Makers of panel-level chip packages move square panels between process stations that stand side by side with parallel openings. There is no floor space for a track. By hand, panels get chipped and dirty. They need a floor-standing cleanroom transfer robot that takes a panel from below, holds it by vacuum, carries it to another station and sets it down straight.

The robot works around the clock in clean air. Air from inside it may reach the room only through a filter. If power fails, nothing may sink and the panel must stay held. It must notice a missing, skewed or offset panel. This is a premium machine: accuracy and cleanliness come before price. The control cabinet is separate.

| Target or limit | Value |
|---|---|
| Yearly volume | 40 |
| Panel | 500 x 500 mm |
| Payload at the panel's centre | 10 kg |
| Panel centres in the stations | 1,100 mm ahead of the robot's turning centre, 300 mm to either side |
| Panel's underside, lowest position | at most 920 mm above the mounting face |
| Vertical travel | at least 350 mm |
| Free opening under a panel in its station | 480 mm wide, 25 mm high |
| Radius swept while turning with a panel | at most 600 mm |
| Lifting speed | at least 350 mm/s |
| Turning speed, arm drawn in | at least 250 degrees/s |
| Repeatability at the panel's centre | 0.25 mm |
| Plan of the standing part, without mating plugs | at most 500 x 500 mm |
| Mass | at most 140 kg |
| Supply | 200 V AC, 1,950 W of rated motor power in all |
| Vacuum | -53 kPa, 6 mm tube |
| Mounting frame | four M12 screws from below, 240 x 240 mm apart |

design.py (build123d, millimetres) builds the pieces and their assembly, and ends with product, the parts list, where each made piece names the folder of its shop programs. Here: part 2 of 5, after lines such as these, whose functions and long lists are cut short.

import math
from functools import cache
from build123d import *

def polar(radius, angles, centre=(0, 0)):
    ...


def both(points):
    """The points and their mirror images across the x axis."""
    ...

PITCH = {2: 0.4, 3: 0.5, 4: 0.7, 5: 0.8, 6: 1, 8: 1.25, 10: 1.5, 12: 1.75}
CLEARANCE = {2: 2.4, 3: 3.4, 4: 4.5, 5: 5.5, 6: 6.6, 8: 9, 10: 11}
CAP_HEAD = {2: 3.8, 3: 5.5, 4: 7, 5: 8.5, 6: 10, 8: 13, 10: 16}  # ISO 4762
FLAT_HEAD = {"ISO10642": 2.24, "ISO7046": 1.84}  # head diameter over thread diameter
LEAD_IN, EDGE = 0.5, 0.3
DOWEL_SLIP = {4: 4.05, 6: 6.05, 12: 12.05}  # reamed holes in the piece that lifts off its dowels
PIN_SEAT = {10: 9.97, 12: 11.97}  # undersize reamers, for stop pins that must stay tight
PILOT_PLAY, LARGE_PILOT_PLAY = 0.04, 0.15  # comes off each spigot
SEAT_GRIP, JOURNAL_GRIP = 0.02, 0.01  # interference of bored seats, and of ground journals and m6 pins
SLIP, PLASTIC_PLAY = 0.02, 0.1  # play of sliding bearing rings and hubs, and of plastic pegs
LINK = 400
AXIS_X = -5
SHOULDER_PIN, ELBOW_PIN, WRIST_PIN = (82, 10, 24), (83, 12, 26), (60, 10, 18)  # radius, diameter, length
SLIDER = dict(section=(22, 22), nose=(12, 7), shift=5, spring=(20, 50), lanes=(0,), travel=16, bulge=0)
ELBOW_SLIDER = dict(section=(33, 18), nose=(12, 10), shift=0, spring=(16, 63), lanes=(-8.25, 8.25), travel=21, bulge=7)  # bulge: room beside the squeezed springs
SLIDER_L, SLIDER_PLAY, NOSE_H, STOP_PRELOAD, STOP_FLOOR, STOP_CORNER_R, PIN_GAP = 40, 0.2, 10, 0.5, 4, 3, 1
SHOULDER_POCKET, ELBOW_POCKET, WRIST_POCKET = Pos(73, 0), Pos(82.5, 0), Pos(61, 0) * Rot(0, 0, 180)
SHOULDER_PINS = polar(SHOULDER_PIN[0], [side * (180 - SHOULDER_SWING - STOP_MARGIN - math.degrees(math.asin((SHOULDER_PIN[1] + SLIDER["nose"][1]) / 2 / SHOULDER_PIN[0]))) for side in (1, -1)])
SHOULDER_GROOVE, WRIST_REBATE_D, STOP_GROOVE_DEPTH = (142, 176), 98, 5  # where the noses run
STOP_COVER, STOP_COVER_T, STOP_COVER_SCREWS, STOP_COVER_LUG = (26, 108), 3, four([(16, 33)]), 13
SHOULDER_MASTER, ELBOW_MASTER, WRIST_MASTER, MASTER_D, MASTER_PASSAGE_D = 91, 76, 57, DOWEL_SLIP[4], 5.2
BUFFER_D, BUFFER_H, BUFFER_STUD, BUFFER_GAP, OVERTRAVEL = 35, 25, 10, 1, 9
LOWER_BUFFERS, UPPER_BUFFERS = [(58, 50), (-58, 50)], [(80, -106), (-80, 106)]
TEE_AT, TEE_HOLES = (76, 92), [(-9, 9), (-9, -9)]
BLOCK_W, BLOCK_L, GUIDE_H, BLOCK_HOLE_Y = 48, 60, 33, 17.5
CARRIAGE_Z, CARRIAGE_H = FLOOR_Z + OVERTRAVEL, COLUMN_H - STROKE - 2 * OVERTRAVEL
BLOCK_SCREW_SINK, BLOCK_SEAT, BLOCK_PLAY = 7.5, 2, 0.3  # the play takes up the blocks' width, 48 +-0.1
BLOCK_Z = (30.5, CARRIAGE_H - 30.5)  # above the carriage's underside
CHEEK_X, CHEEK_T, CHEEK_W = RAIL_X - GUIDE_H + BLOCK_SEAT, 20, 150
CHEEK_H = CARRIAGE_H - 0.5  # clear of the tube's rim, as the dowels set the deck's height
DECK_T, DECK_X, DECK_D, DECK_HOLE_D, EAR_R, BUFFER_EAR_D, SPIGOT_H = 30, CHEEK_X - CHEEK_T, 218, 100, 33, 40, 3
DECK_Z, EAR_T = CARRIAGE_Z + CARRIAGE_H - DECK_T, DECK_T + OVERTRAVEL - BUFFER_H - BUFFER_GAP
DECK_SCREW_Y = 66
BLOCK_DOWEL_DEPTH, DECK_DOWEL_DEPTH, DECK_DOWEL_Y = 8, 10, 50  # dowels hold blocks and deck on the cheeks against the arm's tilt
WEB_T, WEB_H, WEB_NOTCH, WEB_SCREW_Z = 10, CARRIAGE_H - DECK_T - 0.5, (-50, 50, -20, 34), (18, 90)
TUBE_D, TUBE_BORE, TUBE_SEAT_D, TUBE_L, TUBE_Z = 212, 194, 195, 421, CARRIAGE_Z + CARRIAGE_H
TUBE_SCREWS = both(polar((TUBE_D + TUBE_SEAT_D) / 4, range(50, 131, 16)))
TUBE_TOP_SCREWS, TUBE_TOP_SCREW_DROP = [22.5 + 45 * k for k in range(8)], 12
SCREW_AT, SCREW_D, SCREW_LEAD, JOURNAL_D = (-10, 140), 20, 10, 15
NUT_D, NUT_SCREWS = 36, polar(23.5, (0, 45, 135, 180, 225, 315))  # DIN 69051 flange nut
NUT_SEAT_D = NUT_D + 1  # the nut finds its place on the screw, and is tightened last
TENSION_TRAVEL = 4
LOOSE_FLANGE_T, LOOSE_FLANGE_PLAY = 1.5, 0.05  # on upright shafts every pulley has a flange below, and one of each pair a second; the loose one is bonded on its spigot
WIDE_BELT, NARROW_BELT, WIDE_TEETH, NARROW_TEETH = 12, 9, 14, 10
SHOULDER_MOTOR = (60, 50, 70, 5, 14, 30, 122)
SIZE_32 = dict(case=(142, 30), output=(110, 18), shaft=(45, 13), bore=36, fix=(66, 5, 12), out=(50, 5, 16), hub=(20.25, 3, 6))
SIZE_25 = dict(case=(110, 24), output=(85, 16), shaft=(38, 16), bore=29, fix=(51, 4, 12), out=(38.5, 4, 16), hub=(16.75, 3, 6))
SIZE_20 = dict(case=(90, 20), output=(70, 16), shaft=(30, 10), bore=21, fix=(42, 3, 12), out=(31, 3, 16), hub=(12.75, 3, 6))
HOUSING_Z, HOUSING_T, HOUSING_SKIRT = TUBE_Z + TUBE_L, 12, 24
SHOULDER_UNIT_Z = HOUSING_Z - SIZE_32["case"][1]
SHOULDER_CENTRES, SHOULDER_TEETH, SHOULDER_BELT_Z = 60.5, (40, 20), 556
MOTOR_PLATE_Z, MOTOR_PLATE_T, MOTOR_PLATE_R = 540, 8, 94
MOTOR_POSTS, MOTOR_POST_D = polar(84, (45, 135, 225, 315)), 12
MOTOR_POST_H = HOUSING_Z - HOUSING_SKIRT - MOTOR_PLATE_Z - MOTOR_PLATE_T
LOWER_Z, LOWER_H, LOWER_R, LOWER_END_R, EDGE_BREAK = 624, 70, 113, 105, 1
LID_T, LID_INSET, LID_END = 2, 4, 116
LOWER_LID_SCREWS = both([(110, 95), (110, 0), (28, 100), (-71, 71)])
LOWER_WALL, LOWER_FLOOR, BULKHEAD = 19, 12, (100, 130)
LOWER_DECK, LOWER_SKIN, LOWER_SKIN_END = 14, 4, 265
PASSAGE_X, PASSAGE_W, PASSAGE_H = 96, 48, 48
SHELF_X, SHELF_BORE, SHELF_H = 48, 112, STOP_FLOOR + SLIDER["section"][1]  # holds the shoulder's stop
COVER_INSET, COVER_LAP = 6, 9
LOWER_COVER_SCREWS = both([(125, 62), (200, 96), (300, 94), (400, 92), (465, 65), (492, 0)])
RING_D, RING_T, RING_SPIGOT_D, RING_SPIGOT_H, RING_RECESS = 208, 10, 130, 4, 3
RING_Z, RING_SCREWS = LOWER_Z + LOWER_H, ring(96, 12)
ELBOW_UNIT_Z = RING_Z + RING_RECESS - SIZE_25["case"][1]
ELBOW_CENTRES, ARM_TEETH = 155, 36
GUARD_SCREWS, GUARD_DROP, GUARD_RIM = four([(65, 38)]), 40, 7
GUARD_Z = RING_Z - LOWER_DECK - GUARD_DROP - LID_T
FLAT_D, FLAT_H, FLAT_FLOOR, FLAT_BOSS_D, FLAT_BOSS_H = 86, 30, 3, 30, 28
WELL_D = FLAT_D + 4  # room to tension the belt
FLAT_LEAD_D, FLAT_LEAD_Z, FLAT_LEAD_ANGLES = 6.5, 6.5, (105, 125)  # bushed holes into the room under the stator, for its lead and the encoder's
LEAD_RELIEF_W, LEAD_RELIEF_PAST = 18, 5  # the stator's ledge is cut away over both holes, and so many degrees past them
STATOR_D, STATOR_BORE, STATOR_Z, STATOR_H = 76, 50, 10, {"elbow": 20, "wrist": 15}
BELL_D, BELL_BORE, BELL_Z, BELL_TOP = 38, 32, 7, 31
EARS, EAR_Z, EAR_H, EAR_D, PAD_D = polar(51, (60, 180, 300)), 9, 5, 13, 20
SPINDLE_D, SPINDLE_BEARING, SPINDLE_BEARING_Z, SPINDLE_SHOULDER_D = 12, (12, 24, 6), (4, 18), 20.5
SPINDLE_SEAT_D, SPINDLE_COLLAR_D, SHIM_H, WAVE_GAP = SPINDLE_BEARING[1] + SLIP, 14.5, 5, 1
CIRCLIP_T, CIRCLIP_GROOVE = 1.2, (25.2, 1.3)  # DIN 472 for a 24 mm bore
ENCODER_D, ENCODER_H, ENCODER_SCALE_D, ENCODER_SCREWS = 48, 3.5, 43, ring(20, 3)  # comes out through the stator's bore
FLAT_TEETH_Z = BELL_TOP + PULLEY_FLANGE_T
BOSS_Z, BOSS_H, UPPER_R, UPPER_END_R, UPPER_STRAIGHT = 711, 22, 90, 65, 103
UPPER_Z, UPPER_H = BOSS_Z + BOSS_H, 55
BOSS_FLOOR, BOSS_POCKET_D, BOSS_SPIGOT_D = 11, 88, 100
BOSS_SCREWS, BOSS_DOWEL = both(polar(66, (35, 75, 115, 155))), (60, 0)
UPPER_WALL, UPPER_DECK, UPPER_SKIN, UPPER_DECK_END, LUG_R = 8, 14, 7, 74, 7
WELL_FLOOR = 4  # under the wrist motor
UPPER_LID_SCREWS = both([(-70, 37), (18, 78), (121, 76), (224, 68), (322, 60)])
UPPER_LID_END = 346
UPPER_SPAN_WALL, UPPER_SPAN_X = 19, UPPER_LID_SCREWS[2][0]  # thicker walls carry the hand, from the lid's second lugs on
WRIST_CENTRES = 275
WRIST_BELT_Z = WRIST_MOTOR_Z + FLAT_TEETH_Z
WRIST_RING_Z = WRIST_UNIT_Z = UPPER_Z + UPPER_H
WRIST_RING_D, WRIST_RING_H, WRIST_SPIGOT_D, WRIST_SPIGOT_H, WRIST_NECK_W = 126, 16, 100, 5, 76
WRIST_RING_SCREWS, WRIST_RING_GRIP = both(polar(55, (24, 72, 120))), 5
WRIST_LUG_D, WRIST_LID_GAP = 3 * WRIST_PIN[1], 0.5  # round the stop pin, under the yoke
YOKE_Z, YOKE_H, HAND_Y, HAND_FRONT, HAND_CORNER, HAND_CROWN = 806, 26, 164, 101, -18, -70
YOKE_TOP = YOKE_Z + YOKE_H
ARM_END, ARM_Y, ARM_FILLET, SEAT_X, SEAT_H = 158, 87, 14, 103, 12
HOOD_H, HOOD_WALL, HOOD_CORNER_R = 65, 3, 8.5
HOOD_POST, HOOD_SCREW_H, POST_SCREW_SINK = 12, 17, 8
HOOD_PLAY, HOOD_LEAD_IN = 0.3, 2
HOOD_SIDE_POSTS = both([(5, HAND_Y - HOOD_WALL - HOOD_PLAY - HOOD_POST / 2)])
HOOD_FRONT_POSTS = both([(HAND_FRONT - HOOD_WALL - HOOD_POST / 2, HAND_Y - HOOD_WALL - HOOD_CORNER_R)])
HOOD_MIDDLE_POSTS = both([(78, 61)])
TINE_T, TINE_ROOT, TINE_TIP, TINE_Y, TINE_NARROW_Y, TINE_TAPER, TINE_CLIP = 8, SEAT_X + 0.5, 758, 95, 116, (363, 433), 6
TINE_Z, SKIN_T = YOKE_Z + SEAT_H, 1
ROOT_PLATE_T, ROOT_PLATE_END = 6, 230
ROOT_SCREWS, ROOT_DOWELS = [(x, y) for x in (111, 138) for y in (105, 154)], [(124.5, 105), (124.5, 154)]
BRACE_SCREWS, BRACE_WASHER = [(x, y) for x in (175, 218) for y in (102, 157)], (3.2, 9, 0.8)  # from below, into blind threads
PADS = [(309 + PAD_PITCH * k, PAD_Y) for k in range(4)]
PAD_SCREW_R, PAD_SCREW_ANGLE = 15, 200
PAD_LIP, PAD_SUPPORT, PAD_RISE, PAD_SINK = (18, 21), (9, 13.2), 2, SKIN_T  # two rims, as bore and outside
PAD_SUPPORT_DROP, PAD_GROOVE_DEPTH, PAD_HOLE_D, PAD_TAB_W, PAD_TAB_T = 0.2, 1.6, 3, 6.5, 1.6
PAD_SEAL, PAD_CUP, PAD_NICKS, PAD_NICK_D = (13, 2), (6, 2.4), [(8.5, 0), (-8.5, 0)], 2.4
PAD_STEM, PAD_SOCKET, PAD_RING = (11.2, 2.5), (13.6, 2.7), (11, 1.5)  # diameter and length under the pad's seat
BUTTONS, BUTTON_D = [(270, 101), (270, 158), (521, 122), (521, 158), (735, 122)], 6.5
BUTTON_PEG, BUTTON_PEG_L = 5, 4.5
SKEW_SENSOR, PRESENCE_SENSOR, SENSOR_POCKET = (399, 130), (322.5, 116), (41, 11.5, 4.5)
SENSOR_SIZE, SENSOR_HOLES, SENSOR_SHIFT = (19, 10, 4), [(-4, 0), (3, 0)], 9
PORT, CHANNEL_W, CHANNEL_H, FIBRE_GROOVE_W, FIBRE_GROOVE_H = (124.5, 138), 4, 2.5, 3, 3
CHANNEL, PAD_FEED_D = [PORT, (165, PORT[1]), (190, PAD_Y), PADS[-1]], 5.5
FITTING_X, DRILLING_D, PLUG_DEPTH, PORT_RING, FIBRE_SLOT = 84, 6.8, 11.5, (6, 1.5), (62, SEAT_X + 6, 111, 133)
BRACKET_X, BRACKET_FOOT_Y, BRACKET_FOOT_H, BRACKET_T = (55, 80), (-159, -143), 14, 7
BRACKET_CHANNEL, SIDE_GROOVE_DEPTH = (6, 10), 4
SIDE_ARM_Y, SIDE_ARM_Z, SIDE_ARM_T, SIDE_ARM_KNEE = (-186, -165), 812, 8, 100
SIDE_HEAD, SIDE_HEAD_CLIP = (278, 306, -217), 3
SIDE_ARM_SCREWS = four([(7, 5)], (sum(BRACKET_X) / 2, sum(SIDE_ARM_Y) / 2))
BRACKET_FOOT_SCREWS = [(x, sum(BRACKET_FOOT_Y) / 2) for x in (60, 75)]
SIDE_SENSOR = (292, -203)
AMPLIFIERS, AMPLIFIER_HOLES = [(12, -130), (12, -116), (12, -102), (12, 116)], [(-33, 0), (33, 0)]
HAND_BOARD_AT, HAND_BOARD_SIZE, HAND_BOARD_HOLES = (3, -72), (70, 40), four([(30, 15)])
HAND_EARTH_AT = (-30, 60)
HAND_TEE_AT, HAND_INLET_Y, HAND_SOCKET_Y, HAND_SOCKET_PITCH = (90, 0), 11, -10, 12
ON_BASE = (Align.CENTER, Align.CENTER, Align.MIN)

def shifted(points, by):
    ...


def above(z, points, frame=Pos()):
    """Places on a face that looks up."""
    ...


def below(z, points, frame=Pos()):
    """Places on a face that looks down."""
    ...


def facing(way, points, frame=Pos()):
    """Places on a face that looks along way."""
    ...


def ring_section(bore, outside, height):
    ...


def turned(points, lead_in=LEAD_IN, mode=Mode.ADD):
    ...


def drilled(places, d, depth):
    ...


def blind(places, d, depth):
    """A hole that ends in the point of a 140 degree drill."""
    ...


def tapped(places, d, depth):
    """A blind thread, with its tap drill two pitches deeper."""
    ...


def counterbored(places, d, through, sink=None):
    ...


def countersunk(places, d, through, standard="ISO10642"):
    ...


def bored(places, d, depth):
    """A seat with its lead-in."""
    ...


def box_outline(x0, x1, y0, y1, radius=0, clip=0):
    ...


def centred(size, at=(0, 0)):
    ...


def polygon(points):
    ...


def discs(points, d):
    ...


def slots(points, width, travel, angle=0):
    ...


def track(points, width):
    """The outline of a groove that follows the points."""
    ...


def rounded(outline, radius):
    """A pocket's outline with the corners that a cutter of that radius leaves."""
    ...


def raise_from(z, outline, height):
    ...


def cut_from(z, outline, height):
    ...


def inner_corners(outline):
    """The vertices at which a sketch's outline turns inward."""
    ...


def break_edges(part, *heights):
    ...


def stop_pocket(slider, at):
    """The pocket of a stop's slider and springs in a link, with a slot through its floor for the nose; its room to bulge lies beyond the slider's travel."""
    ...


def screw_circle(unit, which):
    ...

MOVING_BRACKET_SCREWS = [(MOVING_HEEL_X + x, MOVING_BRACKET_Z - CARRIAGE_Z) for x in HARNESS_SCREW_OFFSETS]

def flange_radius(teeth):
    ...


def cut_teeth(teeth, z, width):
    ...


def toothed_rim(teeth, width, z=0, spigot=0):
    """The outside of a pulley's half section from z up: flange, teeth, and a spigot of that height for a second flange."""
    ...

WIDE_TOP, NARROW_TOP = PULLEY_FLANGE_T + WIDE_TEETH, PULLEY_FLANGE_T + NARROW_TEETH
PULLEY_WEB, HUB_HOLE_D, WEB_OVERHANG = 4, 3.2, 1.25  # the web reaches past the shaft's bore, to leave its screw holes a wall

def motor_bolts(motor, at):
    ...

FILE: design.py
BLOCK_SCREWS = [(side * BLOCK_HOLE_Y, z) for z in BLOCK_Z for side in (1, -1)]


@cache
def make_carriage_cheek():
    """A groove in its +x face lines up two guide blocks; they and the deck are screwed and dowelled against the arm's tilting moment."""
    with BuildPart() as part:
        Box(CHEEK_T, CHEEK_W, CHEEK_H, align=ON_BASE)
        cut_from(0, between(CHEEK_T / 2 - BLOCK_SEAT, CHEEK_T, (BLOCK_W + BLOCK_PLAY) / 2), CHEEK_H)
        counterbored(facing((-1, 0, 0), [(-CHEEK_T / 2, y, z) for y, z in BLOCK_SCREWS]), 6, CHEEK_T, BLOCK_SCREW_SINK)
        counterbored(facing((1, 0, 0), [(CHEEK_T / 2, side * DECK_SCREW_Y, CARRIAGE_H - DECK_T / 2) for side in (1, -1)]), 8, CHEEK_T)
        drilled(facing((1, 0, 0), [(CHEEK_T / 2, 0, z) for z in BLOCK_Z]), 6, CHEEK_T)
        drilled(facing((1, 0, 0), [(CHEEK_T / 2, side * DECK_DOWEL_Y, CARRIAGE_H - DECK_T / 2) for side in (1, -1)]), DOWEL_SLIP[6], CHEEK_T)
        for side in (1, -1):
            tapped(facing((0, side, 0), [(0, side * CHEEK_W / 2, z) for z in WEB_SCREW_Z]), 6, 14)
    return part.part


WEB_SCREWS = [(side * (CHEEK_X - CHEEK_T / 2), z) for side in (1, -1) for z in WEB_SCREW_Z]


@cache
def make_carriage_web():
    with BuildPart() as part:
        raise_from(0, box_outline(-CHEEK_X, CHEEK_X, 0, WEB_H), WEB_T)
        cut_from(0, box_outline(*WEB_NOTCH, radius=12), WEB_T)
        counterbored(above(WEB_T, WEB_SCREWS), 6, WEB_T)
        drilled(above(WEB_T, MOVING_BRACKET_SCREWS), 4, WEB_T)
    return part.part


@cache
def make_carriage_deck():
    """Carries the tube on a spigot, and the ball nut on an ear at the rear; two more ears meet the upper buffers."""
    edge = CHEEK_W / 2 + WEB_T
    with BuildSketch() as table:
        add(discs([(AXIS_X, 0)], DECK_D))
        add(box_outline(-DECK_X, DECK_X, -TUBE_D, TUBE_D), mode=Mode.INTERSECT)
        add(box_outline(-DECK_X, DECK_X, -edge, edge))
        fillet(inner_corners(table), 12)
    with BuildSketch() as plan:
        add(table.sketch)
        add(track([(SCREW_AT[0], edge), SCREW_AT], 2 * EAR_R))
        add(track([(SCREW_AT[0], UPPER_BUFFERS[1][1]), UPPER_BUFFERS[1]], BUFFER_EAR_D))
        for x, y in UPPER_BUFFERS:
            add(track([(0.7 * x, 0.65 * y), (x, y)], BUFFER_EAR_D))
        fillet(inner_corners(plan), 12)
    with BuildPart() as part:
        raise_from(0, plan.sketch, EAR_T)
        raise_from(EAR_T, table.sketch, DECK_T - EAR_T)
        raise_from(DECK_T, discs([(AXIS_X, 0)], TUBE_SEAT_D - LARGE_PILOT_PLAY) & box_outline(-DECK_X, DECK_X, -TUBE_D, TUBE_D), SPIGOT_H)
        drilled(above(DECK_T + SPIGOT_H, [(AXIS_X, 0)]), DECK_HOLE_D, DECK_T + SPIGOT_H)
        bored(above(EAR_T, [SCREW_AT]), NUT_SEAT_D, EAR_T)
        drilled(above(EAR_T, shifted(NUT_SCREWS, SCREW_AT)), 6, EAR_T)
        counterbored(below(0, shifted(TUBE_SCREWS, (AXIS_X, 0))), 4, DECK_T)
        for side in (1, -1):
            tapped(facing((side, 0, 0), [(side * DECK_X, y * DECK_SCREW_Y, DECK_T / 2) for y in (1, -1)]), 8, 16)
            blind(facing((side, 0, 0), [(side * DECK_X, y * DECK_DOWEL_Y, DECK_T / 2) for y in (1, -1)]), 6, DECK_DOWEL_DEPTH)
    return part.part


LIFT_TUBE = [(TUBE_SEAT_D / 2, 0), (TUBE_D / 2, 0), (TUBE_D / 2, TUBE_L), (TUBE_SEAT_D / 2, TUBE_L), (TUBE_SEAT_D / 2, TUBE_L - HOUSING_SKIRT - 2),
             (TUBE_BORE / 2, TUBE_L - HOUSING_SKIRT - 3), (TUBE_BORE / 2, SPIGOT_H + 3), (TUBE_SEAT_D / 2, SPIGOT_H + 2)]


def radial(radius, z, angles, frame=Pos()):
    """Places round a cylinder, looking outward."""
    return [frame * Rot(0, 0, a) * Pos(radius, 0, z) * Rot(0, 90, 0) for a in angles]


@cache
def make_lift_tube():
    with BuildPart() as part:
        turned(LIFT_TUBE)
        tapped(below(0, TUBE_SCREWS), 4, 12)
        countersunk(radial(TUBE_D / 2, TUBE_L - TUBE_TOP_SCREW_DROP, TUBE_TOP_SCREWS), 6, 12)
    return part.part


# ---------------------------------------------------------------- shoulder drive
SHOULDER_HOUSING = [(SIZE_32["case"][0] / 2, -HOUSING_SKIRT), ((TUBE_SEAT_D - LARGE_PILOT_PLAY) / 2, -HOUSING_SKIRT), ((TUBE_SEAT_D - LARGE_PILOT_PLAY) / 2, 0), (TUBE_D / 2, 0),
                    (TUBE_D / 2, HOUSING_T), (SIZE_32["output"][0] / 2 + 1, HOUSING_T), (SIZE_32["output"][0] / 2 + 1, 0), (SIZE_32["case"][0] / 2, 0)]
MOTOR_POST = ring_section(CLEARANCE[5], MOTOR_POST_D, MOTOR_POST_H)


@cache
def make_shoulder_housing():
    with BuildPart() as part:
        turned(SHOULDER_HOUSING)
        cut_from(HOUSING_T - STOP_GROOVE_DEPTH, discs([(0, 0)], SHOULDER_GROOVE[1]) - discs([(0, 0)], SHOULDER_GROOVE[0]), STOP_GROOVE_DEPTH)
        blind(above(HOUSING_T, SHOULDER_PINS), PIN_SEAT[SHOULDER_PIN[1]], SHOULDER_PIN[2] - (LOWER_Z - PIN_GAP - HOUSING_Z - HOUSING_T))
        blind(above(HOUSING_T, [(0, SHOULDER_MASTER)]), MASTER_D, 10)
        drilled(above(HOUSING_T, screw_circle(SIZE_32, "fix")), 5, HOUSING_T)
        tapped(below(-HOUSING_SKIRT, MOTOR_POSTS), 5, 12)
        tapped(radial(TUBE_SEAT_D / 2, -TUBE_TOP_SCREW_DROP, TUBE_TOP_SCREWS), 6, 14)
    return part.part


@cache
def make_motor_post():
    with BuildPart() as part:
        turned(MOTOR_POST, EDGE)
    return part.part


@cache
def make_shoulder_motor_plate():
    """Slides on its slots to tension the belt; the harness passes through its middle."""
    at = (SHOULDER_CENTRES, 0)
    with BuildPart() as part:
        Cylinder(MOTOR_PLATE_R, MOTOR_PLATE_T, align=ON_BASE)
        cut_from(0, slots([(-18, 0)], 64, 24), MOTOR_PLATE_T)
        bored(below(0, [at]), SHOULDER_MOTOR[1], MOTOR_PLATE_T)  # pilot of a 60 mm servo flange
        drilled(above(MOTOR_PLATE_T, motor_bolts(SHOULDER_MOTOR, at)), SHOULDER_MOTOR[3], MOTOR_PLATE_T)
        cut_from(0, slots(MOTOR_POSTS, CLEARANCE[5], TENSION_TRAVEL), MOTOR_PLATE_T)
    return part.part


SLEEVE_FLANGE_T, SLEEVE_WALL, SLEEVE_GAP = 2, 1.5, 0.75  # the gap is to the pulley's web


def sleeve_seat(unit):
    return unit["bore"] - 1


def sleeve_screws(unit):
    return both([(0, unit["bore"] / 2 + 4)])


def sleeve_section(unit, seat, length):
    """Screwed into a link, it keeps the harness off the fast input shaft. Its flange stands on z = 0."""
    outside = unit["bore"] / 2 - WEB_OVERHANG - SLEEVE_GAP
    bore, pilot, flange = outside - SLEEVE_WALL, (sleeve_seat(unit) - PLASTIC_PLAY) / 2, unit["bore"] / 2 + 8.5
    return [(bore, -length), (outside, -length), (outside, -seat - 2), (pilot, -seat + 1), (pilot, 0), (flange, 0), (flange, SLEEVE_FLANGE_T), (bore, SLEEVE_FLANGE_T)]


SHOULDER_OUTPUT_Z, ELBOW_OUTPUT_Z, WRIST_OUTPUT_Z = (z + unit["case"][1] + unit["output"][1] for z, unit in ((SHOULDER_UNIT_Z, SIZE_32), (ELBOW_UNIT_Z, SIZE_25), (WRIST_UNIT_Z, SIZE_20)))
SHOULDER_SLEEVE_Z, ELBOW_SLEEVE_Z = LOWER_Z + LOWER_FLOOR, BOSS_Z + BOSS_FLOOR
SHOULDER_SLEEVE = sleeve_section(SIZE_32, SHOULDER_SLEEVE_Z - SHOULDER_OUTPUT_Z, SHOULDER_SLEEVE_Z - SHOULDER_BELT_Z + 4)
ELBOW_SLEEVE = sleeve_section(SIZE_25, ELBOW_SLEEVE_Z - ELBOW_OUTPUT_Z, ELBOW_SLEEVE_Z - GUARD_Z + 1)
WRIST_SLEEVE = sleeve_section(SIZE_20, YOKE_TOP - WRIST_OUTPUT_Z, YOKE_TOP - WRIST_BELT_Z + LOOSE_FLANGE_T + 2)


def plain_turned(section, lead_in=EDGE):
    with BuildPart() as part:
        turned(section, lead_in)
    return part.part


def sleeve(section, unit):
    with BuildPart() as part:
        turned(section, EDGE)
        drilled(above(SLEEVE_FLANGE_T, sleeve_screws(unit)), CLEARANCE[3], SLEEVE_FLANGE_T)
    return part.part


@cache
def make_shoulder_sleeve():
    return sleeve(SHOULDER_SLEEVE, SIZE_32)


@cache
def make_elbow_sleeve():
    return sleeve(ELBOW_SLEEVE, SIZE_25)


@cache
def make_wrist_sleeve():
    return sleeve(WRIST_SLEEVE, SIZE_20)


# ---------------------------------------------------------------- links
def link_outline(r0, r1, inset=0, straight=0):
    """Radius r0 about the origin and r1 about the next axis; the flanks run parallel up to x = straight, then taper."""
    start = Vector(straight, r0)
    to_axis = Vector(LINK, 0) - start
    if straight:
        lean = -math.atan2(to_axis.Y, to_axis.X) - math.asin(r1 / to_axis.length)
    else:
        lean = math.asin((r0 - r1) / LINK)
    normal = Vector(math.sin(lean), math.cos(lean))
    flank = [(0, r0 - inset), (straight - inset * math.tan(lean / 2), r0 - inset)] if straight else [tuple(normal * (r0 - inset))[:2]]
    flank.append((LINK + normal.X * (r1 - inset), normal.Y * (r1 - inset)))
    other = [(x, -y) for x, y in flank]
    with BuildSketch() as outline:
        with BuildLine():
            Polyline(other)
            ThreePointArc(other[-1], (LINK + r1 - inset, 0), flank[-1])
            Polyline(flank[::-1])
            ThreePointArc(flank[0], (inset - r0, 0), other[0])
        make_face()
    return outline.sketch


def between(x0, x1, half_width=200):
    return box_outline(x0, x1, -half_width, half_width)


def lower_outline(inset=0):
    return link_outline(LOWER_R, LOWER_END_R, inset)


def upper_outline(inset=0):
    return link_outline(UPPER_R, UPPER_END_R, inset, UPPER_STRAIGHT)


def cover_outline(play=0):
    """The lower link's bottom cover, with a tongue over the cable passage."""
    with BuildSketch() as outline:
        add(lower_outline(COVER_INSET + play) & between(BULKHEAD[1] - COVER_LAP - 2 + play, 2 * LINK))
        add(between(PASSAGE_X - COVER_LAP + play, BULKHEAD[1], PASSAGE_W / 2 + COVER_LAP - play))
        fillet([v for v in outline.vertices() if v.X < BULKHEAD[1]], 10)
    return outline.sketch


def wrist_ring_outline(play=0):
    """The ring's rim, drawn out toward the elbow into a lug for the stop pin."""
    pin, rim, lug = (-WRIST_PIN[0], 0), WRIST_RING_D / 2 + play, WRIST_LUG_D / 2 + play
    flank = 180 - math.degrees(math.acos((rim - lug) / WRIST_PIN[0]))
    on_rim, on_lug = polar(rim, (-flank, 0, flank)), polar(lug, (flank, 180, -flank), pin)
    with BuildSketch() as outline:
        with BuildLine():
            ThreePointArc(*on_rim)
            Line(on_rim[-1], on_lug[0])
            ThreePointArc(*on_lug)
            Line(on_lug[-1], on_rim[0])
        make_face()
    return outline.sketch


def motor_well(outline, x, radius):
    """A pocket that takes the back of a flat motor, and leaves three pads for its ears."""
    return rounded(outline - discs(shifted(EARS, (x, 0)), PAD_D) + discs([(x, 0)], WELL_D), radius)


@cache
def make_lower_link():
    """Open upward over the shoulder and downward under the elbow drive, with a bulkhead between."""
    motor, deck = LINK - ELBOW_CENTRES, LOWER_H - LOWER_DECK
    inside = lower_outline(LOWER_WALL)
    with BuildPart() as part:
        raise_from(0, lower_outline(), LOWER_H)
        break_edges(part, 0, LOWER_H)
        cut_from(SHELF_H, rounded(inside & between(-LINK, BULKHEAD[0]), 12), LOWER_H)
        cut_from(LOWER_FLOOR, rounded((inside & between(-LINK, SHELF_X)) + discs([(0, 0)], SHELF_BORE), 12), SHELF_H - LOWER_FLOOR)
        cut_from(0, rounded(inside & between(BULKHEAD[1], 2 * LINK), 12), deck)
        cut_from(deck, motor_well(inside & between(BULKHEAD[1], LOWER_SKIN_END), motor, 12), LOWER_DECK - LOWER_SKIN)
        cut_from(0, box_outline(PASSAGE_X, BULKHEAD[1] + 20, -PASSAGE_W / 2, PASSAGE_W / 2, radius=12), PASSAGE_H)
        cut_from(0, cover_outline(), LID_T)
        bored(below(0, [(0, 0)]), SIZE_32["output"][0], SHOULDER_OUTPUT_Z - LOWER_Z)
        bored(above(LOWER_FLOOR, [(0, 0)]), sleeve_seat(SIZE_32), LOWER_FLOOR)
        drilled(above(LOWER_FLOOR, screw_circle(SIZE_32, "out")), CLEARANCE[5], LOWER_FLOOR)
        drilled(above(LOWER_FLOOR, sleeve_screws(SIZE_32)), 3, LOWER_FLOOR)
        stop_pocket(SLIDER, SHOULDER_POCKET)
        tapped(above(SHELF_H, STOP_COVER_SCREWS, SHOULDER_POCKET), 4, 10)
        drilled(above(LOWER_FLOOR, [(0, -SHOULDER_MASTER)]), MASTER_D, LOWER_FLOOR)
        bored(above(LOWER_H, [(LINK, 0)]), RING_SPIGOT_D, LOWER_DECK)
        tapped(above(LOWER_H, shifted(RING_SCREWS, (LINK, 0))), 5, 9)
        blind(above(LOWER_H, [(LINK + ELBOW_PIN[0], 0)]), DOWEL_SLIP[ELBOW_PIN[1]], ELBOW_PIN[2] - (BOSS_Z - PIN_GAP - RING_Z))
        drilled(above(LOWER_H, shifted(GUARD_SCREWS, (LINK, 0))), 4, LOWER_DECK)
        tapped(above(LOWER_H, LOWER_LID_SCREWS), 3, 8)
        tapped(below(LID_T, LOWER_COVER_SCREWS), 3, 8)
        tapped(below(deck, shifted(EARS, (motor, 0))), 4, 9)
    return part.part


def lid(outline, screws):
    with BuildPart() as part:
        raise_from(0, outline, LID_T)
        countersunk(above(LID_T, screws), 3, LID_T, "ISO7046")
    return part.part


@cache
def make_shoulder_lid():
    return lid(lower_outline(LID_INSET) & between(-LINK, LID_END), LOWER_LID_SCREWS)


@cache
def make_bottom_cover():
    return lid(cover_outline(0.3), LOWER_COVER_SCREWS)


@cache
def make_upper_lid():
    return lid((upper_outline(LID_INSET) & between(-LINK, UPPER_LID_END + 20)) - Pos(LINK, 0) * wrist_ring_outline(WRIST_LID_GAP), UPPER_LID_SCREWS)


@cache
def make_pulley_guard():
    """Hangs under the elbow's pulley and belt, and keeps the harness off them; the sleeve passes through it."""
    x, y = GUARD_SCREWS[0]
    with BuildPart() as part:
        raise_from(0, box_outline(*centred((2 * (x + GUARD_RIM), 2 * (y + GUARD_RIM))), radius=GUARD_RIM), LID_T)
        drilled(above(LID_T, [(0, 0)]), SIZE_25["bore"], LID_T)
        drilled(above(LID_T, GUARD_SCREWS), CLEARANCE[4], LID_T)
    return part.part


def stop_slider(slider):
    """Lies on its pocket's floor at z = 0, and slides along y."""
    (width, height), (nose_w, nose_t) = slider["section"], slider["nose"]
    with BuildPart() as part:
        Box(width - SLIDER_PLAY, SLIDER_L, height - SLIDER_PLAY, align=ON_BASE)
        raise_from(-NOSE_H, box_outline(*centred((nose_w - SLIDER_PLAY, nose_t), (slider["shift"], 0))), NOSE_H)
    return part.part


@cache
def make_stop_slider():
    return stop_slider(SLIDER)


@cache
def make_elbow_slider():
    return stop_slider(ELBOW_SLIDER)


@cache
def make_stop_cover():
    """Keeps the slider and springs of shoulder and wrist in their pocket; at the elbow the upper link does."""
    x, y = STOP_COVER_SCREWS[0]
    with BuildPart() as part:
        raise_from(0, box_outline(*centred(STOP_COVER), radius=2) + slots(both([(0, y)]), STOP_COVER_LUG, 2 * x), STOP_COVER_T)
        countersunk(above(STOP_COVER_T, STOP_COVER_SCREWS), 4, STOP_COVER_T)
    return part.part


ELBOW_RING = [(SIZE_25["case"][0] / 2, -RING_SPIGOT_H), ((RING_SPIGOT_D - LARGE_PILOT_PLAY) / 2, -RING_SPIGOT_H), ((RING_SPIGOT_D - LARGE_PILOT_PLAY) / 2, 0), (RING_D / 2, 0),
              (RING_D / 2, RING_T), (SIZE_25["output"][0] / 2 + 1, RING_T), (SIZE_25["output"][0] / 2 + 1, RING_RECESS), (SIZE_25["case"][0] / 2, RING_RECESS)]


@cache
def make_elbow_ring():
    with BuildPart() as part:
        turned(ELBOW_RING)
        drilled(above(RING_T, [(ELBOW_PIN[0], 0)]), PIN_SEAT[ELBOW_PIN[1]], RING_T)  # the stop pin also clocks the ring on the link
        drilled(above(RING_T, [(0, ELBOW_MASTER)]), MASTER_D, RING_T)
        counterbored(above(RING_T, RING_SCREWS), 5, RING_T)
        drilled(above(RING_T, screw_circle(SIZE_25, "fix")), 4, RING_T - RING_RECESS)
    return part.part


@cache
def make_elbow_boss():
    """Lifts the upper link off the ring, and gives the harness room to twist."""
    top = BOSS_H + SPIGOT_H
    with BuildPart() as part:
        raise_from(0, upper_outline() & between(-LINK, UPPER_STRAIGHT), BOSS_H)
        raise_from(BOSS_H, discs([(0, 0)], BOSS_SPIGOT_D - PILOT_PLAY), SPIGOT_H)
        drilled(above(top, [(0, 0)]), BOSS_POCKET_D, top - BOSS_FLOOR)
        bored(below(0, [(0, 0)]), SIZE_25["output"][0], ELBOW_OUTPUT_Z - BOSS_Z)
        bored(above(BOSS_FLOOR, [(0, 0)]), sleeve_seat(SIZE_25), BOSS_FLOOR)
        drilled(above(BOSS_FLOOR, screw_circle(SIZE_25, "out")), CLEARANCE[4], BOSS_FLOOR)
        tapped(above(BOSS_H, BOSS_SCREWS), 6, 13)
        blind(above(BOSS_H, [BOSS_DOWEL]), 6, 8)
        drilled(above(BOSS_FLOOR, sleeve_screws(SIZE_25)), 3, BOSS_FLOOR)
        stop_pocket(ELBOW_SLIDER, ELBOW_POCKET)
        drilled(above(BOSS_H, [(0, -ELBOW_MASTER)]), MASTER_D, BOSS_H)
    return part.part


@cache
def make_upper_link():
    """A tub with a thick floor over the boss, lugs for the lid and a seat for the wrist ring."""
    motor = LINK - WRIST_CENTRES
    with BuildSketch() as tub:
        add(upper_outline(UPPER_WALL) & between(-LINK, UPPER_SPAN_X))
        add(upper_outline(UPPER_SPAN_WALL) & between(0, UPPER_LID_END - 24))
        add(between(motor, LINK, WRIST_NECK_W / 2))
        add(discs([(LINK, 0)], WRIST_SPIGOT_D))
        add(discs(UPPER_LID_SCREWS, 2 * LUG_R), mode=Mode.SUBTRACT)
    inside = rounded(tub.sketch, 9)
    with BuildSketch() as well:  # the motor's side pads run out into the walls
        add(inside & between(UPPER_DECK_END, 2 * LINK))
        for x, y in shifted(EARS[::2], (motor, 0)):
            add(track([(x, y), (x, 2 * y)], PAD_D), mode=Mode.SUBTRACT)
    with BuildPart() as part:
        raise_from(0, upper_outline(), UPPER_H)
        break_edges(part, UPPER_H)
        cut_from(UPPER_DECK, inside, UPPER_H)
        cut_from(UPPER_SKIN, motor_well(well.sketch, motor, 9), UPPER_DECK - UPPER_SKIN)
        cut_from(WELL_FLOOR, discs([(motor, 0)], WELL_D), UPPER_SKIN - WELL_FLOOR)
        bored(below(0, [(0, 0)]), BOSS_SPIGOT_D, UPPER_DECK)
        drilled(above(UPPER_DECK, BOSS_SCREWS), CLEARANCE[6], UPPER_DECK)
        drilled(above(UPPER_DECK, [BOSS_DOWEL]), DOWEL_SLIP[6], UPPER_DECK)
        drilled(above(UPPER_DECK, [(0, -ELBOW_MASTER)]), MASTER_PASSAGE_D, UPPER_DECK)
        blind(above(UPPER_H, [(LINK, WRIST_MASTER)]), MASTER_D, 10)
        tapped(above(UPPER_DECK, shifted(EARS, (motor, 0))), 4, 9)
        tapped(above(UPPER_H, UPPER_LID_SCREWS), 3, 8)
        tapped(above(UPPER_H, shifted(WRIST_RING_SCREWS, (LINK, 0))), 4, 9)
    return part.part


WRIST_RING_HOLE_R, WRIST_REBATE_Z, WRIST_BLANK_R = flange_radius(ARM_TEETH) + 1.5, WRIST_RING_H - STOP_GROOVE_DEPTH, WRIST_PIN[0] + WRIST_LUG_D / 2 + 1
WRIST_RING = [(WRIST_RING_HOLE_R, -WRIST_SPIGOT_H), ((WRIST_SPIGOT_D - PILOT_PLAY) / 2, -WRIST_SPIGOT_H), ((WRIST_SPIGOT_D - PILOT_PLAY) / 2, 0), (WRIST_BLANK_R, 0),
              (WRIST_BLANK_R, WRIST_REBATE_Z), (WRIST_REBATE_D / 2, WRIST_REBATE_Z), (WRIST_REBATE_D / 2, WRIST_RING_H), (SIZE_20["case"][0] / 2, WRIST_RING_H), (SIZE_20["case"][0] / 2, 0), (WRIST_RING_HOLE_R, 0)]


@cache
def make_wrist_ring():
    with BuildPart() as part:
        turned(WRIST_RING)
        cut_from(0, discs([(0, 0)], 3 * WRIST_BLANK_R) - wrist_ring_outline(), WRIST_REBATE_Z)
        drilled(above(WRIST_REBATE_Z, [(-WRIST_PIN[0], 0)]), PIN_SEAT[WRIST_PIN[1]], WRIST_REBATE_Z)
        drilled(above(WRIST_REBATE_Z, [(0, WRIST_MASTER)]), MASTER_PASSAGE_D, WRIST_REBATE_Z)
        counterbored(above(WRIST_REBATE_Z, WRIST_RING_SCREWS), 4, WRIST_REBATE_Z, WRIST_REBATE_Z - WRIST_RING_GRIP)
        drilled(above(0, screw_circle(SIZE_20, "fix")), 3, WRIST_SPIGOT_H)
    return part.part


# ---------------------------------------------------------------- flat motor of elbow and wrist
# Both inner rings are pressed on the spindle with a spacer between them, and a screw clamps them and the rotor to its head.
# The outer rings slide in the boss, where a wave washer under a circlip preloads them.
BEARING_TOP, ROTOR_TOP, ROTOR_WASHER = SPINDLE_BEARING_Z[1] + SPINDLE_BEARING[2], BELL_TOP + NARROW_TOP, (5.3, 15, 1.2)
ROTOR_SEAT_Z, CIRCLIP_Z = BEARING_TOP + SHIM_H, BEARING_TOP + WAVE_GAP
CIRCLIP_FACE_Z = CIRCLIP_Z + CIRCLIP_GROOVE[1] - CIRCLIP_T  # the washer holds it against the groove's far flank
ROTOR_PULLEY = [(BELL_BORE / 2, BELL_Z), (BELL_D / 2, BELL_Z), (BELL_D / 2, BELL_TOP), *toothed_rim(ARM_TEETH, NARROW_TEETH, BELL_TOP, LOOSE_FLANGE_T),
                (8, ROTOR_TOP + LOOSE_FLANGE_T), (8, ROTOR_TOP), (SPINDLE_D / 2, ROTOR_TOP), (SPINDLE_D / 2, ROTOR_SEAT_Z), (BELL_BORE / 2, ROTOR_SEAT_Z)]
SPINDLE_R, SPINDLE_TIP_R, SPINDLE_END = (SPINDLE_D + JOURNAL_GRIP) / 2, (SPINDLE_D - SLIP) / 2, ROTOR_TOP - 0.5
ROTOR_SPINDLE = [(0, 1.5), (7.5, 1.5), (7.5, SPINDLE_BEARING_Z[0]), (SPINDLE_R, SPINDLE_BEARING_Z[0]), (SPINDLE_R, BEARING_TOP), (SPINDLE_TIP_R, BEARING_TOP + 1),
                 (SPINDLE_TIP_R, SPINDLE_END), (0, SPINDLE_END)]
BEARING_SPACER_Z = SPINDLE_BEARING_Z[0] + SPINDLE_BEARING[2]
BEARING_SPACER_H = SPINDLE_BEARING_Z[1] - BEARING_SPACER_Z
BEARING_SPACER = ring_section(SPINDLE_D + 0.1, SPINDLE_COLLAR_D, BEARING_SPACER_H)

@cache
def make_flat_motor_housing():
    """A cup for stator and encoder round a boss with both bearings; its ears are slotted to tension the belt."""
    with BuildSketch() as ears:
        Circle(FLAT_D / 2)
        for x, y in EARS:
            add(track([(0.7 * x, 0.7 * y), (x, y)], EAR_D + 3))
        fillet([v for v in ears.vertices() if Vector(v).length < FLAT_D / 2 + 0.1 and abs(v.Y) > 1], 6.5)
    first, last = FLAT_LEAD_ANGLES
    with BuildSketch() as relief:
        with BuildLine():
            middle = CenterArc((0, 0), (STATOR_D - LEAD_RELIEF_W) / 2, first - LEAD_RELIEF_PAST, last - first + 2 * LEAD_RELIEF_PAST)
        SlotArc(middle, LEAD_RELIEF_W)
    with BuildPart() as part:
        Cylinder(FLAT_D / 2, FLAT_H, align=ON_BASE)
        raise_from(EAR_Z, ears.sketch, EAR_H)
        bored(above(FLAT_H, [(0, 0)]), STATOR_D, FLAT_H - STATOR_Z)
        drilled(above(FLAT_H, [(0, 0)]), STATOR_D - 6, FLAT_H - FLAT_FLOOR)
        cut_from(FLAT_FLOOR, relief.sketch, STATOR_Z - FLAT_FLOOR)
        raise_from(FLAT_FLOOR, discs([(0, 0)], FLAT_BOSS_D), FLAT_BOSS_H - FLAT_FLOOR)
        drilled(below(0, [(0, 0)]), SPINDLE_SHOULDER_D, FLAT_BOSS_H)
        bored(above(FLAT_BOSS_H, [(0, 0)]), SPINDLE_SEAT_D, FLAT_BOSS_H - SPINDLE_BEARING_Z[0])  # two bearings 6901
        cut_from(CIRCLIP_Z, discs([(0, 0)], CIRCLIP_GROOVE[0]), CIRCLIP_GROOVE[1])
        drilled(below(0, ENCODER_SCREWS), 2, FLAT_FLOOR)
        drilled(radial(FLAT_D / 2, FLAT_LEAD_Z, FLAT_LEAD_ANGLES), FLAT_LEAD_D, 10)
        cut_from(EAR_Z, slots(EARS, CLEARANCE[4], 3), EAR_H)
    return part.part


@cache
def make_rotor_pulley():
    """One bell carries the magnets, the encoder's scale and the belt."""
    with BuildPart() as part:
        turned(ROTOR_PULLEY, EDGE)
        cut_teeth(ARM_TEETH, FLAT_TEETH_Z, NARROW_TEETH)
    return part.part


@cache
def make_rotor_spindle():
    with BuildPart() as part:
        turned(ROTOR_SPINDLE)
        tapped(above(SPINDLE_END, [(0, 0)]), 5, 12)
    return part.part


@cache
def make_bearing_spacer():
    return plain_turned(BEARING_SPACER)


# ---------------------------------------------------------------- hand
def hood_outline(inset=0):
    with BuildSketch() as outline:
        with BuildLine():
            Polyline((HAND_CORNER, -HAND_Y), (HAND_FRONT, -HAND_Y), (HAND_FRONT, HAND_Y), (HAND_CORNER, HAND_Y))
            ThreePointArc((HAND_CORNER, HAND_Y), (HAND_CROWN, 0), (HAND_CORNER, -HAND_Y))
        make_face()
        if inset:
            offset(amount=-inset)
    return outline.sketch


def sided(points, side):
    return [(x, side * y) for x, y in points]


def sided_box(x0, x1, y0, y1, side, **corners):
    return box_outline(x0, x1, *sorted((side * y0, side * y1)), **corners)


HOOD_POSTS = HOOD_SIDE_POSTS + HOOD_FRONT_POSTS + HOOD_MIDDLE_POSTS
HAND_HOLES = {"amplifier": [p for at in AMPLIFIERS for p in shifted(AMPLIFIER_HOLES, at)], "board": shifted(HAND_BOARD_HOLES, HAND_BOARD_AT), "tee": shifted(TEE_HOLES, HAND_TEE_AT)}
RING_SQUEEZE = 0.8  # an O-ring's height in its groove, over its cord


@cache
def make_yoke():
    """Bolts to the wrist unit, seats both tines and leads the vacuum to them."""
    with BuildSketch() as plan:
        add(hood_outline())
        for side in (1, -1):
            add(sided_box(HAND_FRONT, ARM_END, ARM_Y, HAND_Y, side))
        fillet([v for v in plan.vertices() if abs(v.X - HAND_FRONT) + abs(abs(v.Y) - ARM_Y) < 0.1], ARM_FILLET)
        fillet([v for v in plan.vertices() if v.X < 0 or v.X > HAND_FRONT + 20], 2)
    with BuildPart() as part:
        raise_from(0, plan.sketch, YOKE_H)
        for side in (1, -1):
            cut_from(SEAT_H, sided_box(SEAT_X, 2 * ARM_END, TINE_Y - 0.5, 2 * HAND_Y, side, radius=4.5), YOKE_H)
            cut_from(SEAT_H, sided_box(*FIBRE_SLOT, side, radius=5), YOKE_H)
        drilled(below(0, [(0, 0)]), SIZE_20["case"][0] + 4, WRIST_OUTPUT_Z - YOKE_Z - 2)
        bored(below(WRIST_OUTPUT_Z - YOKE_Z - 2, [(0, 0)]), SIZE_20["output"][0], 2)
        bored(above(YOKE_H, [(0, 0)]), sleeve_seat(SIZE_20), YOKE_H)
        drilled(above(YOKE_H, screw_circle(SIZE_20, "out")), CLEARANCE[3], YOKE_H)
        drilled(above(YOKE_H, sleeve_screws(SIZE_20)), 3, YOKE_H)
        stop_pocket(SLIDER, WRIST_POCKET)
        tapped(above(YOKE_H, STOP_COVER_SCREWS, WRIST_POCKET), 4, 10)
        drilled(above(YOKE_H, [(0, WRIST_MASTER)]), MASTER_D, YOKE_H)
        counterbored(below(0, HOOD_POSTS), 4, YOKE_H, POST_SCREW_SINK)
        drilled(above(SEAT_H, both(ROOT_SCREWS)), 4, SEAT_H)
        blind(above(SEAT_H, both(ROOT_DOWELS)), 4, 7)
        tapped(above(YOKE_H, sum(HAND_HOLES.values(), [])), 3, 8)
        tapped(above(YOKE_H, BRACKET_FOOT_SCREWS + [HAND_EARTH_AT]), 4, 11)
        # vacuum: down from the fitting, forward through a plugged drilling, up through an O-ring
        mouths = facing((1, 0, 0), [(ARM_END, y, SEAT_H / 2) for _, y in both([PORT])])
        blind(mouths, DRILLING_D, ARM_END - FITTING_X + 3)
        drilled(mouths, 8, PLUG_DEPTH)
        drilled(above(YOKE_H, both([(FITTING_X, PORT[1])])), 5, 7)
        drilled(above(YOKE_H, both([(FITTING_X, PORT[1])])), 5 - PITCH[5], YOKE_H - SEAT_H / 2)
        drilled(above(SEAT_H, both([PORT])), CHANNEL_W, SEAT_H / 2)
        drilled(above(SEAT_H, both([PORT])), PORT_RING[0] + 2 * PORT_RING[1], PORT_RING[1] * RING_SQUEEZE)
    return part.part


HOOD_WALL_SCREWS = [facing((0, side, 0), [(HOOD_SIDE_POSTS[0][0], side * HAND_Y, HOOD_SCREW_H)])[0] for side in (1, -1)] + facing((1, 0, 0), [(HAND_FRONT, y, HOOD_SCREW_H) for _, y in HOOD_FRONT_POSTS])


@cache
def make_wrist_cover():
    with BuildPart() as part:
        raise_from(0, hood_outline(), HOOD_H)
        fillet(part.edges().filter_by(Axis.Z), 2)
        break_edges(part, HOOD_H)
        cut_from(0, rounded(hood_outline(HOOD_WALL), HOOD_CORNER_R), HOOD_H - HOOD_WALL)
        cut_from(0, box_outline(BRACKET_X[0] - 0.5, BRACKET_X[1] + 0.5, -HAND_Y, -HAND_Y + 2 * HOOD_WALL), BRACKET_FOOT_H + BRACKET_T + 0.5)
        countersunk(above(HOOD_H, HOOD_SIDE_POSTS + HOOD_MIDDLE_POSTS), 3, HOOD_WALL, "ISO7046")
        countersunk(HOOD_WALL_SCREWS, 3, HOOD_WALL + 0.5, "ISO7046")
    return part.part


HOOD_POST_H = HOOD_H - HOOD_WALL
COVER_POST = [(0, 0), (HOOD_POST / 2, 0), (HOOD_POST / 2, HOOD_POST_H - HOOD_LEAD_IN), (HOOD_POST / 2 - HOOD_LEAD_IN, HOOD_POST_H), (0, HOOD_POST_H)]


@cache
def make_cover_post():
    with BuildPart() as part:
        turned(COVER_POST, EDGE)
        tapped(below(0, [(0, 0)]), 4, 9)
        tapped(above(HOOD_POST_H, [(0, 0)]), 3, 8)
        drilled(facing((1, 0, 0), [(HOOD_POST / 2, 0, HOOD_SCREW_H)]), 3, HOOD_POST)
    return part.part


def pad_outline(play=0):
    with BuildSketch() as outline:
        Circle(PAD_LIP[1] / 2 + play)
        add(track([(0, 0), (PAD_SCREW_R, 0)], PAD_TAB_W + 2 * play))
        fillet([v for v in outline.vertices() if 0 < v.X < PAD_LIP[1] / 2 + play and abs(v.Y) > 1], 2.2 - play)
    return outline.sketch


def sensor_pockets(side):
    return sided([SKEW_SENSOR] + [PRESENCE_SENSOR] * (side < 0), side)


def sensor_screws(side):
    return [p for x, y in sensor_pockets(side) for p in shifted(SENSOR_HOLES, (x + SENSOR_SHIFT, y))]


def pad_screws(side):
    return sided([polar(PAD_SCREW_R, [PAD_SCREW_ANGLE], at)[0] for at in PADS], side)


def tine_outline(side):
    """The plan of a tine's core and skins, with the holes of the screws that pass through all three."""
    plan = [(TINE_ROOT, TINE_Y + 4), (TINE_ROOT + 4, TINE_Y), (TINE_TAPER[0], TINE_Y), (TINE_TAPER[1], TINE_NARROW_Y), (TINE_TIP - TINE_CLIP, TINE_NARROW_Y),
            (TINE_TIP, TINE_NARROW_Y + TINE_CLIP), (TINE_TIP, HAND_Y - TINE_CLIP), (TINE_TIP - TINE_CLIP, HAND_Y), (TINE_ROOT, HAND_Y)]
    with BuildSketch() as outline:
        add(polygon(sided(plan, side)))
        fillet([v for v in outline.vertices() if v.X > ROOT_PLATE_END], 7)
        add(discs(sided(ROOT_SCREWS, side), CLEARANCE[4]), mode=Mode.SUBTRACT)
        add(discs(sided(BRACE_SCREWS, side), CLEARANCE[3]), mode=Mode.SUBTRACT)
    return outline.sketch


def cut_sensor_pockets(side):
    length, width, depth = SENSOR_POCKET
    for at in sensor_pockets(side):
        cut_from(TINE_T - depth, box_outline(*centred((length, width), at), radius=2.5), depth)


def tine(side):
    with BuildPart() as part:
        raise_from(SKIN_T, tine_outline(side), TINE_T - 2 * SKIN_T)
        cut_from(SKIN_T, track(sided(CHANNEL, side), CHANNEL_W), CHANNEL_H)
        cut_sensor_pockets(side)
        for x, y in sensor_pockets(side):
            cut_from(SKIN_T, track([(TINE_ROOT - 2, y), (x - SENSOR_POCKET[0] / 2 + 8, y)], FIBRE_GROOVE_W), FIBRE_GROOVE_H)
        bored(above(PAD_Z, sided(PADS, side)), *PAD_SOCKET)
        drilled(above(TINE_T, sided(PADS, side)), PAD_FEED_D, TINE_T)
        drilled(above(TINE_T, pad_screws(side) + sensor_screws(side)), 2, TINE_T)
        drilled(above(TINE_T, sided(BUTTONS, side)), BUTTON_PEG, BUTTON_PEG_L + 0.2)
        countersunk(below(SKIN_T, sided(BUTTONS, side)), 2, TINE_T)
        drilled(above(TINE_T, sided(ROOT_DOWELS, side)), DOWEL_SLIP[4], TINE_T)
    return part.part


@cache
def make_left_tine():
    return tine(-1)


@cache
def make_right_tine():
    return tine(1)


@cache
def make_top_skin(side):
    """High-modulus sheet, with its fibres along the tine."""
    with BuildPart() as part:
        raise_from(PAD_Z, tine_outline(side), SKIN_T)
        cut_sensor_pockets(side)
        for at in sided(PADS, side):
            cut_from(PAD_Z, Pos(at) * Rot(0, 0, side * PAD_SCREW_ANGLE) * pad_outline(0.15), SKIN_T)
        drilled(above(TINE_T, sided(BUTTONS, side)), BUTTON_PEG + 0.2, SKIN_T)
    return part.part


@cache
def make_bottom_skin():
    """The same sheet closes the vacuum channel and the fibres' grooves."""
    with BuildPart() as part:
        raise_from(0, tine_outline(1), SKIN_T)
        drilled(above(SKIN_T, [PORT]), CHANNEL_W, SKIN_T)
        drilled(above(SKIN_T, ROOT_DOWELS + BUTTONS), BUTTON_PEG, SKIN_T)
    return part.part


@cache
def make_root_plate():
    """Bonded to its tine, so that it stiffens the root; screws from below, past the yoke's end, keep the bond from peeling."""
    with BuildPart() as part:
        raise_from(0, box_outline(TINE_ROOT, ROOT_PLATE_END, TINE_Y, HAND_Y), ROOT_PLATE_T)
        chamfer(part.edges().filter_by(Axis.Z).group_by(Axis.X)[0], 3)
        countersunk(above(ROOT_PLATE_T, ROOT_SCREWS), 4, ROOT_PLATE_T)
        tapped(below(0, BRACE_SCREWS), 3, 4)
    return part.part


PAD_Z, PAD_H = TINE_T - PAD_SINK, PAD_SINK + PAD_RISE
PEG_R = (BUTTON_PEG - PLASTIC_PLAY) / 2
REST_BUTTON = [(0, -BUTTON_PEG_L), (PEG_R, -BUTTON_PEG_L), (PEG_R, 0), (BUTTON_D / 2, 0), (BUTTON_D / 2, PAD_RISE - 0.3), (0, PAD_RISE - 0.3)]


@cache
def make_suction_pad():
    """A soft O-ring between the rims stands 0.4 proud, seals on the panel and grips it; another seals round the stem. Acetal stands for PEEK"""
    centre, (stem_d, stem_l) = above(PAD_H, [(0, 0)]), PAD_STEM
    with BuildPart() as part:
        raise_from(0, pad_outline(), PAD_TAB_T)
        turned([(0, -stem_l), (stem_d / 2 - EDGE, -stem_l), (stem_d / 2, EDGE - stem_l), (stem_d / 2, 0), (PAD_LIP[1] / 2, 0), (PAD_LIP[1] / 2, PAD_H), (0, PAD_H)], 0)
        drilled(centre, PAD_LIP[0], PAD_SUPPORT_DROP)
        cut_from(PAD_H - PAD_GROOVE_DEPTH, discs([(0, 0)], PAD_LIP[0]) + discs(PAD_NICKS, PAD_NICK_D) - discs([(0, 0)], PAD_SUPPORT[1]), PAD_GROOVE_DEPTH)
        drilled(centre, PAD_SUPPORT[0], PAD_GROOVE_DEPTH)
        drilled(centre, *PAD_CUP)
        drilled(centre, PAD_HOLE_D, PAD_H + stem_l)
        countersunk(above(PAD_TAB_T, [(PAD_SCREW_R, 0)]), 2, PAD_TAB_T)
    return part.part


@cache
def make_rest_button():
    """Screwed on from below. Acetal stands for PEEK"""
    with BuildPart() as part:
        turned(REST_BUTTON)
        tapped(below(-BUTTON_PEG_L, [(0, 0)]), 2, 4.2)
    return part.part


BRACKET_TOP = BRACKET_FOOT_H + BRACKET_T
SIDE_ARM_TOP = YOKE_TOP + BRACKET_FOOT_H - SIDE_ARM_Z
SIDE_FIBRE = [(SIDE_SENSOR[0], SIDE_ARM_T - 3), (SIDE_ARM_KNEE - 2, SIDE_ARM_T - 3), (BRACKET_X[1] - 4, SIDE_ARM_TOP - 8), (sum(BRACKET_X) / 2, SIDE_ARM_TOP - 8)]


@cache
def make_sensor_bracket():
    """Stands on the yoke and reaches out through the cover's side."""
    with BuildPart() as part:
        raise_from(0, box_outline(*BRACKET_X, *BRACKET_FOOT_Y), BRACKET_FOOT_H)
        raise_from(BRACKET_FOOT_H, box_outline(*BRACKET_X, SIDE_ARM_Y[0], BRACKET_FOOT_Y[1]), BRACKET_T)
        cut_from(0, between((sum(BRACKET_X) - BRACKET_CHANNEL[0]) / 2, (sum(BRACKET_X) + BRACKET_CHANNEL[0]) / 2), BRACKET_CHANNEL[1])
        drilled(above(BRACKET_TOP, BRACKET_FOOT_SCREWS), CLEARANCE[4], BRACKET_TOP)
        countersunk(above(BRACKET_TOP, SIDE_ARM_SCREWS), 3, BRACKET_T)
    return part.part


SIDE_POCKET = (SIDE_SENSOR[0] - 9, SIDE_SENSOR[0] + 9, SIDE_HEAD[2] + 2, SIDE_ARM_Y[1] - 3)
SIDE_SENSOR_SCREWS = [(SIDE_SENSOR[0], SIDE_SENSOR[1] - x) for x, _ in SENSOR_HOLES]


@cache
def make_sensor_arm():
    """Cranked down below the panel, with a sensor for its side edge; the fibre lies in a groove on the inner face."""
    (x0, x1), (y0, y1), (head, tip, head_y) = BRACKET_X, SIDE_ARM_Y, SIDE_HEAD
    with BuildSketch() as side_view:
        add(polygon([(x0, SIDE_ARM_TOP), (x0, SIDE_ARM_TOP - 13), (x1 - 8, SIDE_ARM_TOP - 13), (SIDE_ARM_KNEE - 10, 0), (tip, 0), (tip, SIDE_ARM_T), (SIDE_ARM_KNEE + 2, SIDE_ARM_T), (x1 + 1, SIDE_ARM_TOP)]))
        fillet([v for v in side_view.vertices() if abs(v.X - (x1 - 8)) < 0.1 or abs(v.X - SIDE_ARM_KNEE - 2) < 0.1], 5.5)
    with BuildPart() as part:
        extrude(Plane.XZ.offset(-y1) * side_view.sketch, y1 - y0, dir=(0, -1, 0))
        raise_from(0, box_outline(head, tip, head_y, y0), SIDE_ARM_T)
        chamfer(part.edges().filter_by(Axis.Z).group_by(Axis.X)[-1].sort_by(Axis.Y)[-1], SIDE_HEAD_CLIP)
        extrude(Plane.XZ.offset(-y1) * track(SIDE_FIBRE, FIBRE_GROOVE_W), SIDE_GROOVE_DEPTH, dir=(0, -1, 0), mode=Mode.SUBTRACT)
        cut_from(SIDE_ARM_T - SENSOR_POCKET[2], box_outline(*SIDE_POCKET, radius=2.5), SENSOR_POCKET[2])
        drilled(above(SIDE_ARM_T, SIDE_SENSOR_SCREWS), 2, SIDE_ARM_T)
        tapped(above(SIDE_ARM_TOP, SIDE_ARM_SCREWS), 3, 6)
    return part.part


# ---------------------------------------------------------------- bought parts
@cache
def make_screw(standard, d, length):
    """The head bears on z = 0, and the shank points down."""
    r, tip = d / 2, 0.12 * d
    if standard == "ISO4762":
        high, wide = d, CAP_HEAD[d] / 2
        head = [(r, 0), (wide, 0), (wide, 0.9 * d), (0.9 * wide, d)]
    elif standard == "ISO7380":
        high, wide = 0.55 * d, {3: 5.7, 4: 7.6, 5: 9.5, 6: 10.5}[d] / 2
        head = [(r, 0), (wide, 0), (wide, 0.15 * high), (0.9 * wide, 0.42 * high), (0.7 * wide, 0.78 * high), (0.45 * wide, high)]
    elif standard == "ISO4026":
        high, head = 0, [(r, 0)]
    else:
        high, wide = 0, FLAT_HEAD[standard] * r
        head = [(r, r - wide), (wide, 0)]
    key, deep = {"ISO4762": (0.8, 0.55), "ISO4026": (0.5, 0.4)}.get(standard, (0.62, 0.36))
    with BuildPart() as part:
        turned([(0, -length), (r - tip, -length), (r, tip - length), *head, (0, high)], 0)
        with BuildSketch() as recess:
            if standard == "ISO7046":
                Rectangle(d, d / 4)
                Rectangle(d / 4, d)
            else:
                RegularPolygon(key * d / 2, 6, major_radius=False)
        cut_from(high - deep * d, recess.sketch, d)
    return part.part


@cache
def make_ring(bore, outside, height):
    return plain_turned(ring_section(bore, outside, height))


def raceway(size, play):
    """The line between a ball bearing's rings, from below."""
    bore, outside, width = size
    r = (2 * bore + outside) / 6 + play
    return [(r, 0), (r, width / 2 - 1), (r + 1, width / 2), (r, width / 2 + 1), (r, width)]


@cache
def make_inner_ring(size):
    return plain_turned([(size[0] / 2, 0), *raceway(size, -0.03), (size[0] / 2, size[2])])


@cache
def make_outer_ring(size):
    return plain_turned([(size[1] / 2, 0), (size[1] / 2, size[2]), *raceway(size, 0.03)[::-1]])


@cache
def make_pin(d, length):
    return plain_turned([(0, 0), (d / 2, 0), (d / 2, length), (0, length)], d / 10)


def make_dowel(d, length):
    return make_pin(d + JOURNAL_GRIP, length)


@cache
def make_buffer():
    """Its stud points down."""
    return plain_turned([(0, -BUFFER_STUD), (4, -BUFFER_STUD), (4, 0), (BUFFER_D / 2, 0), (BUFFER_D / 2, BUFFER_H), (0, BUFFER_H)], 1)
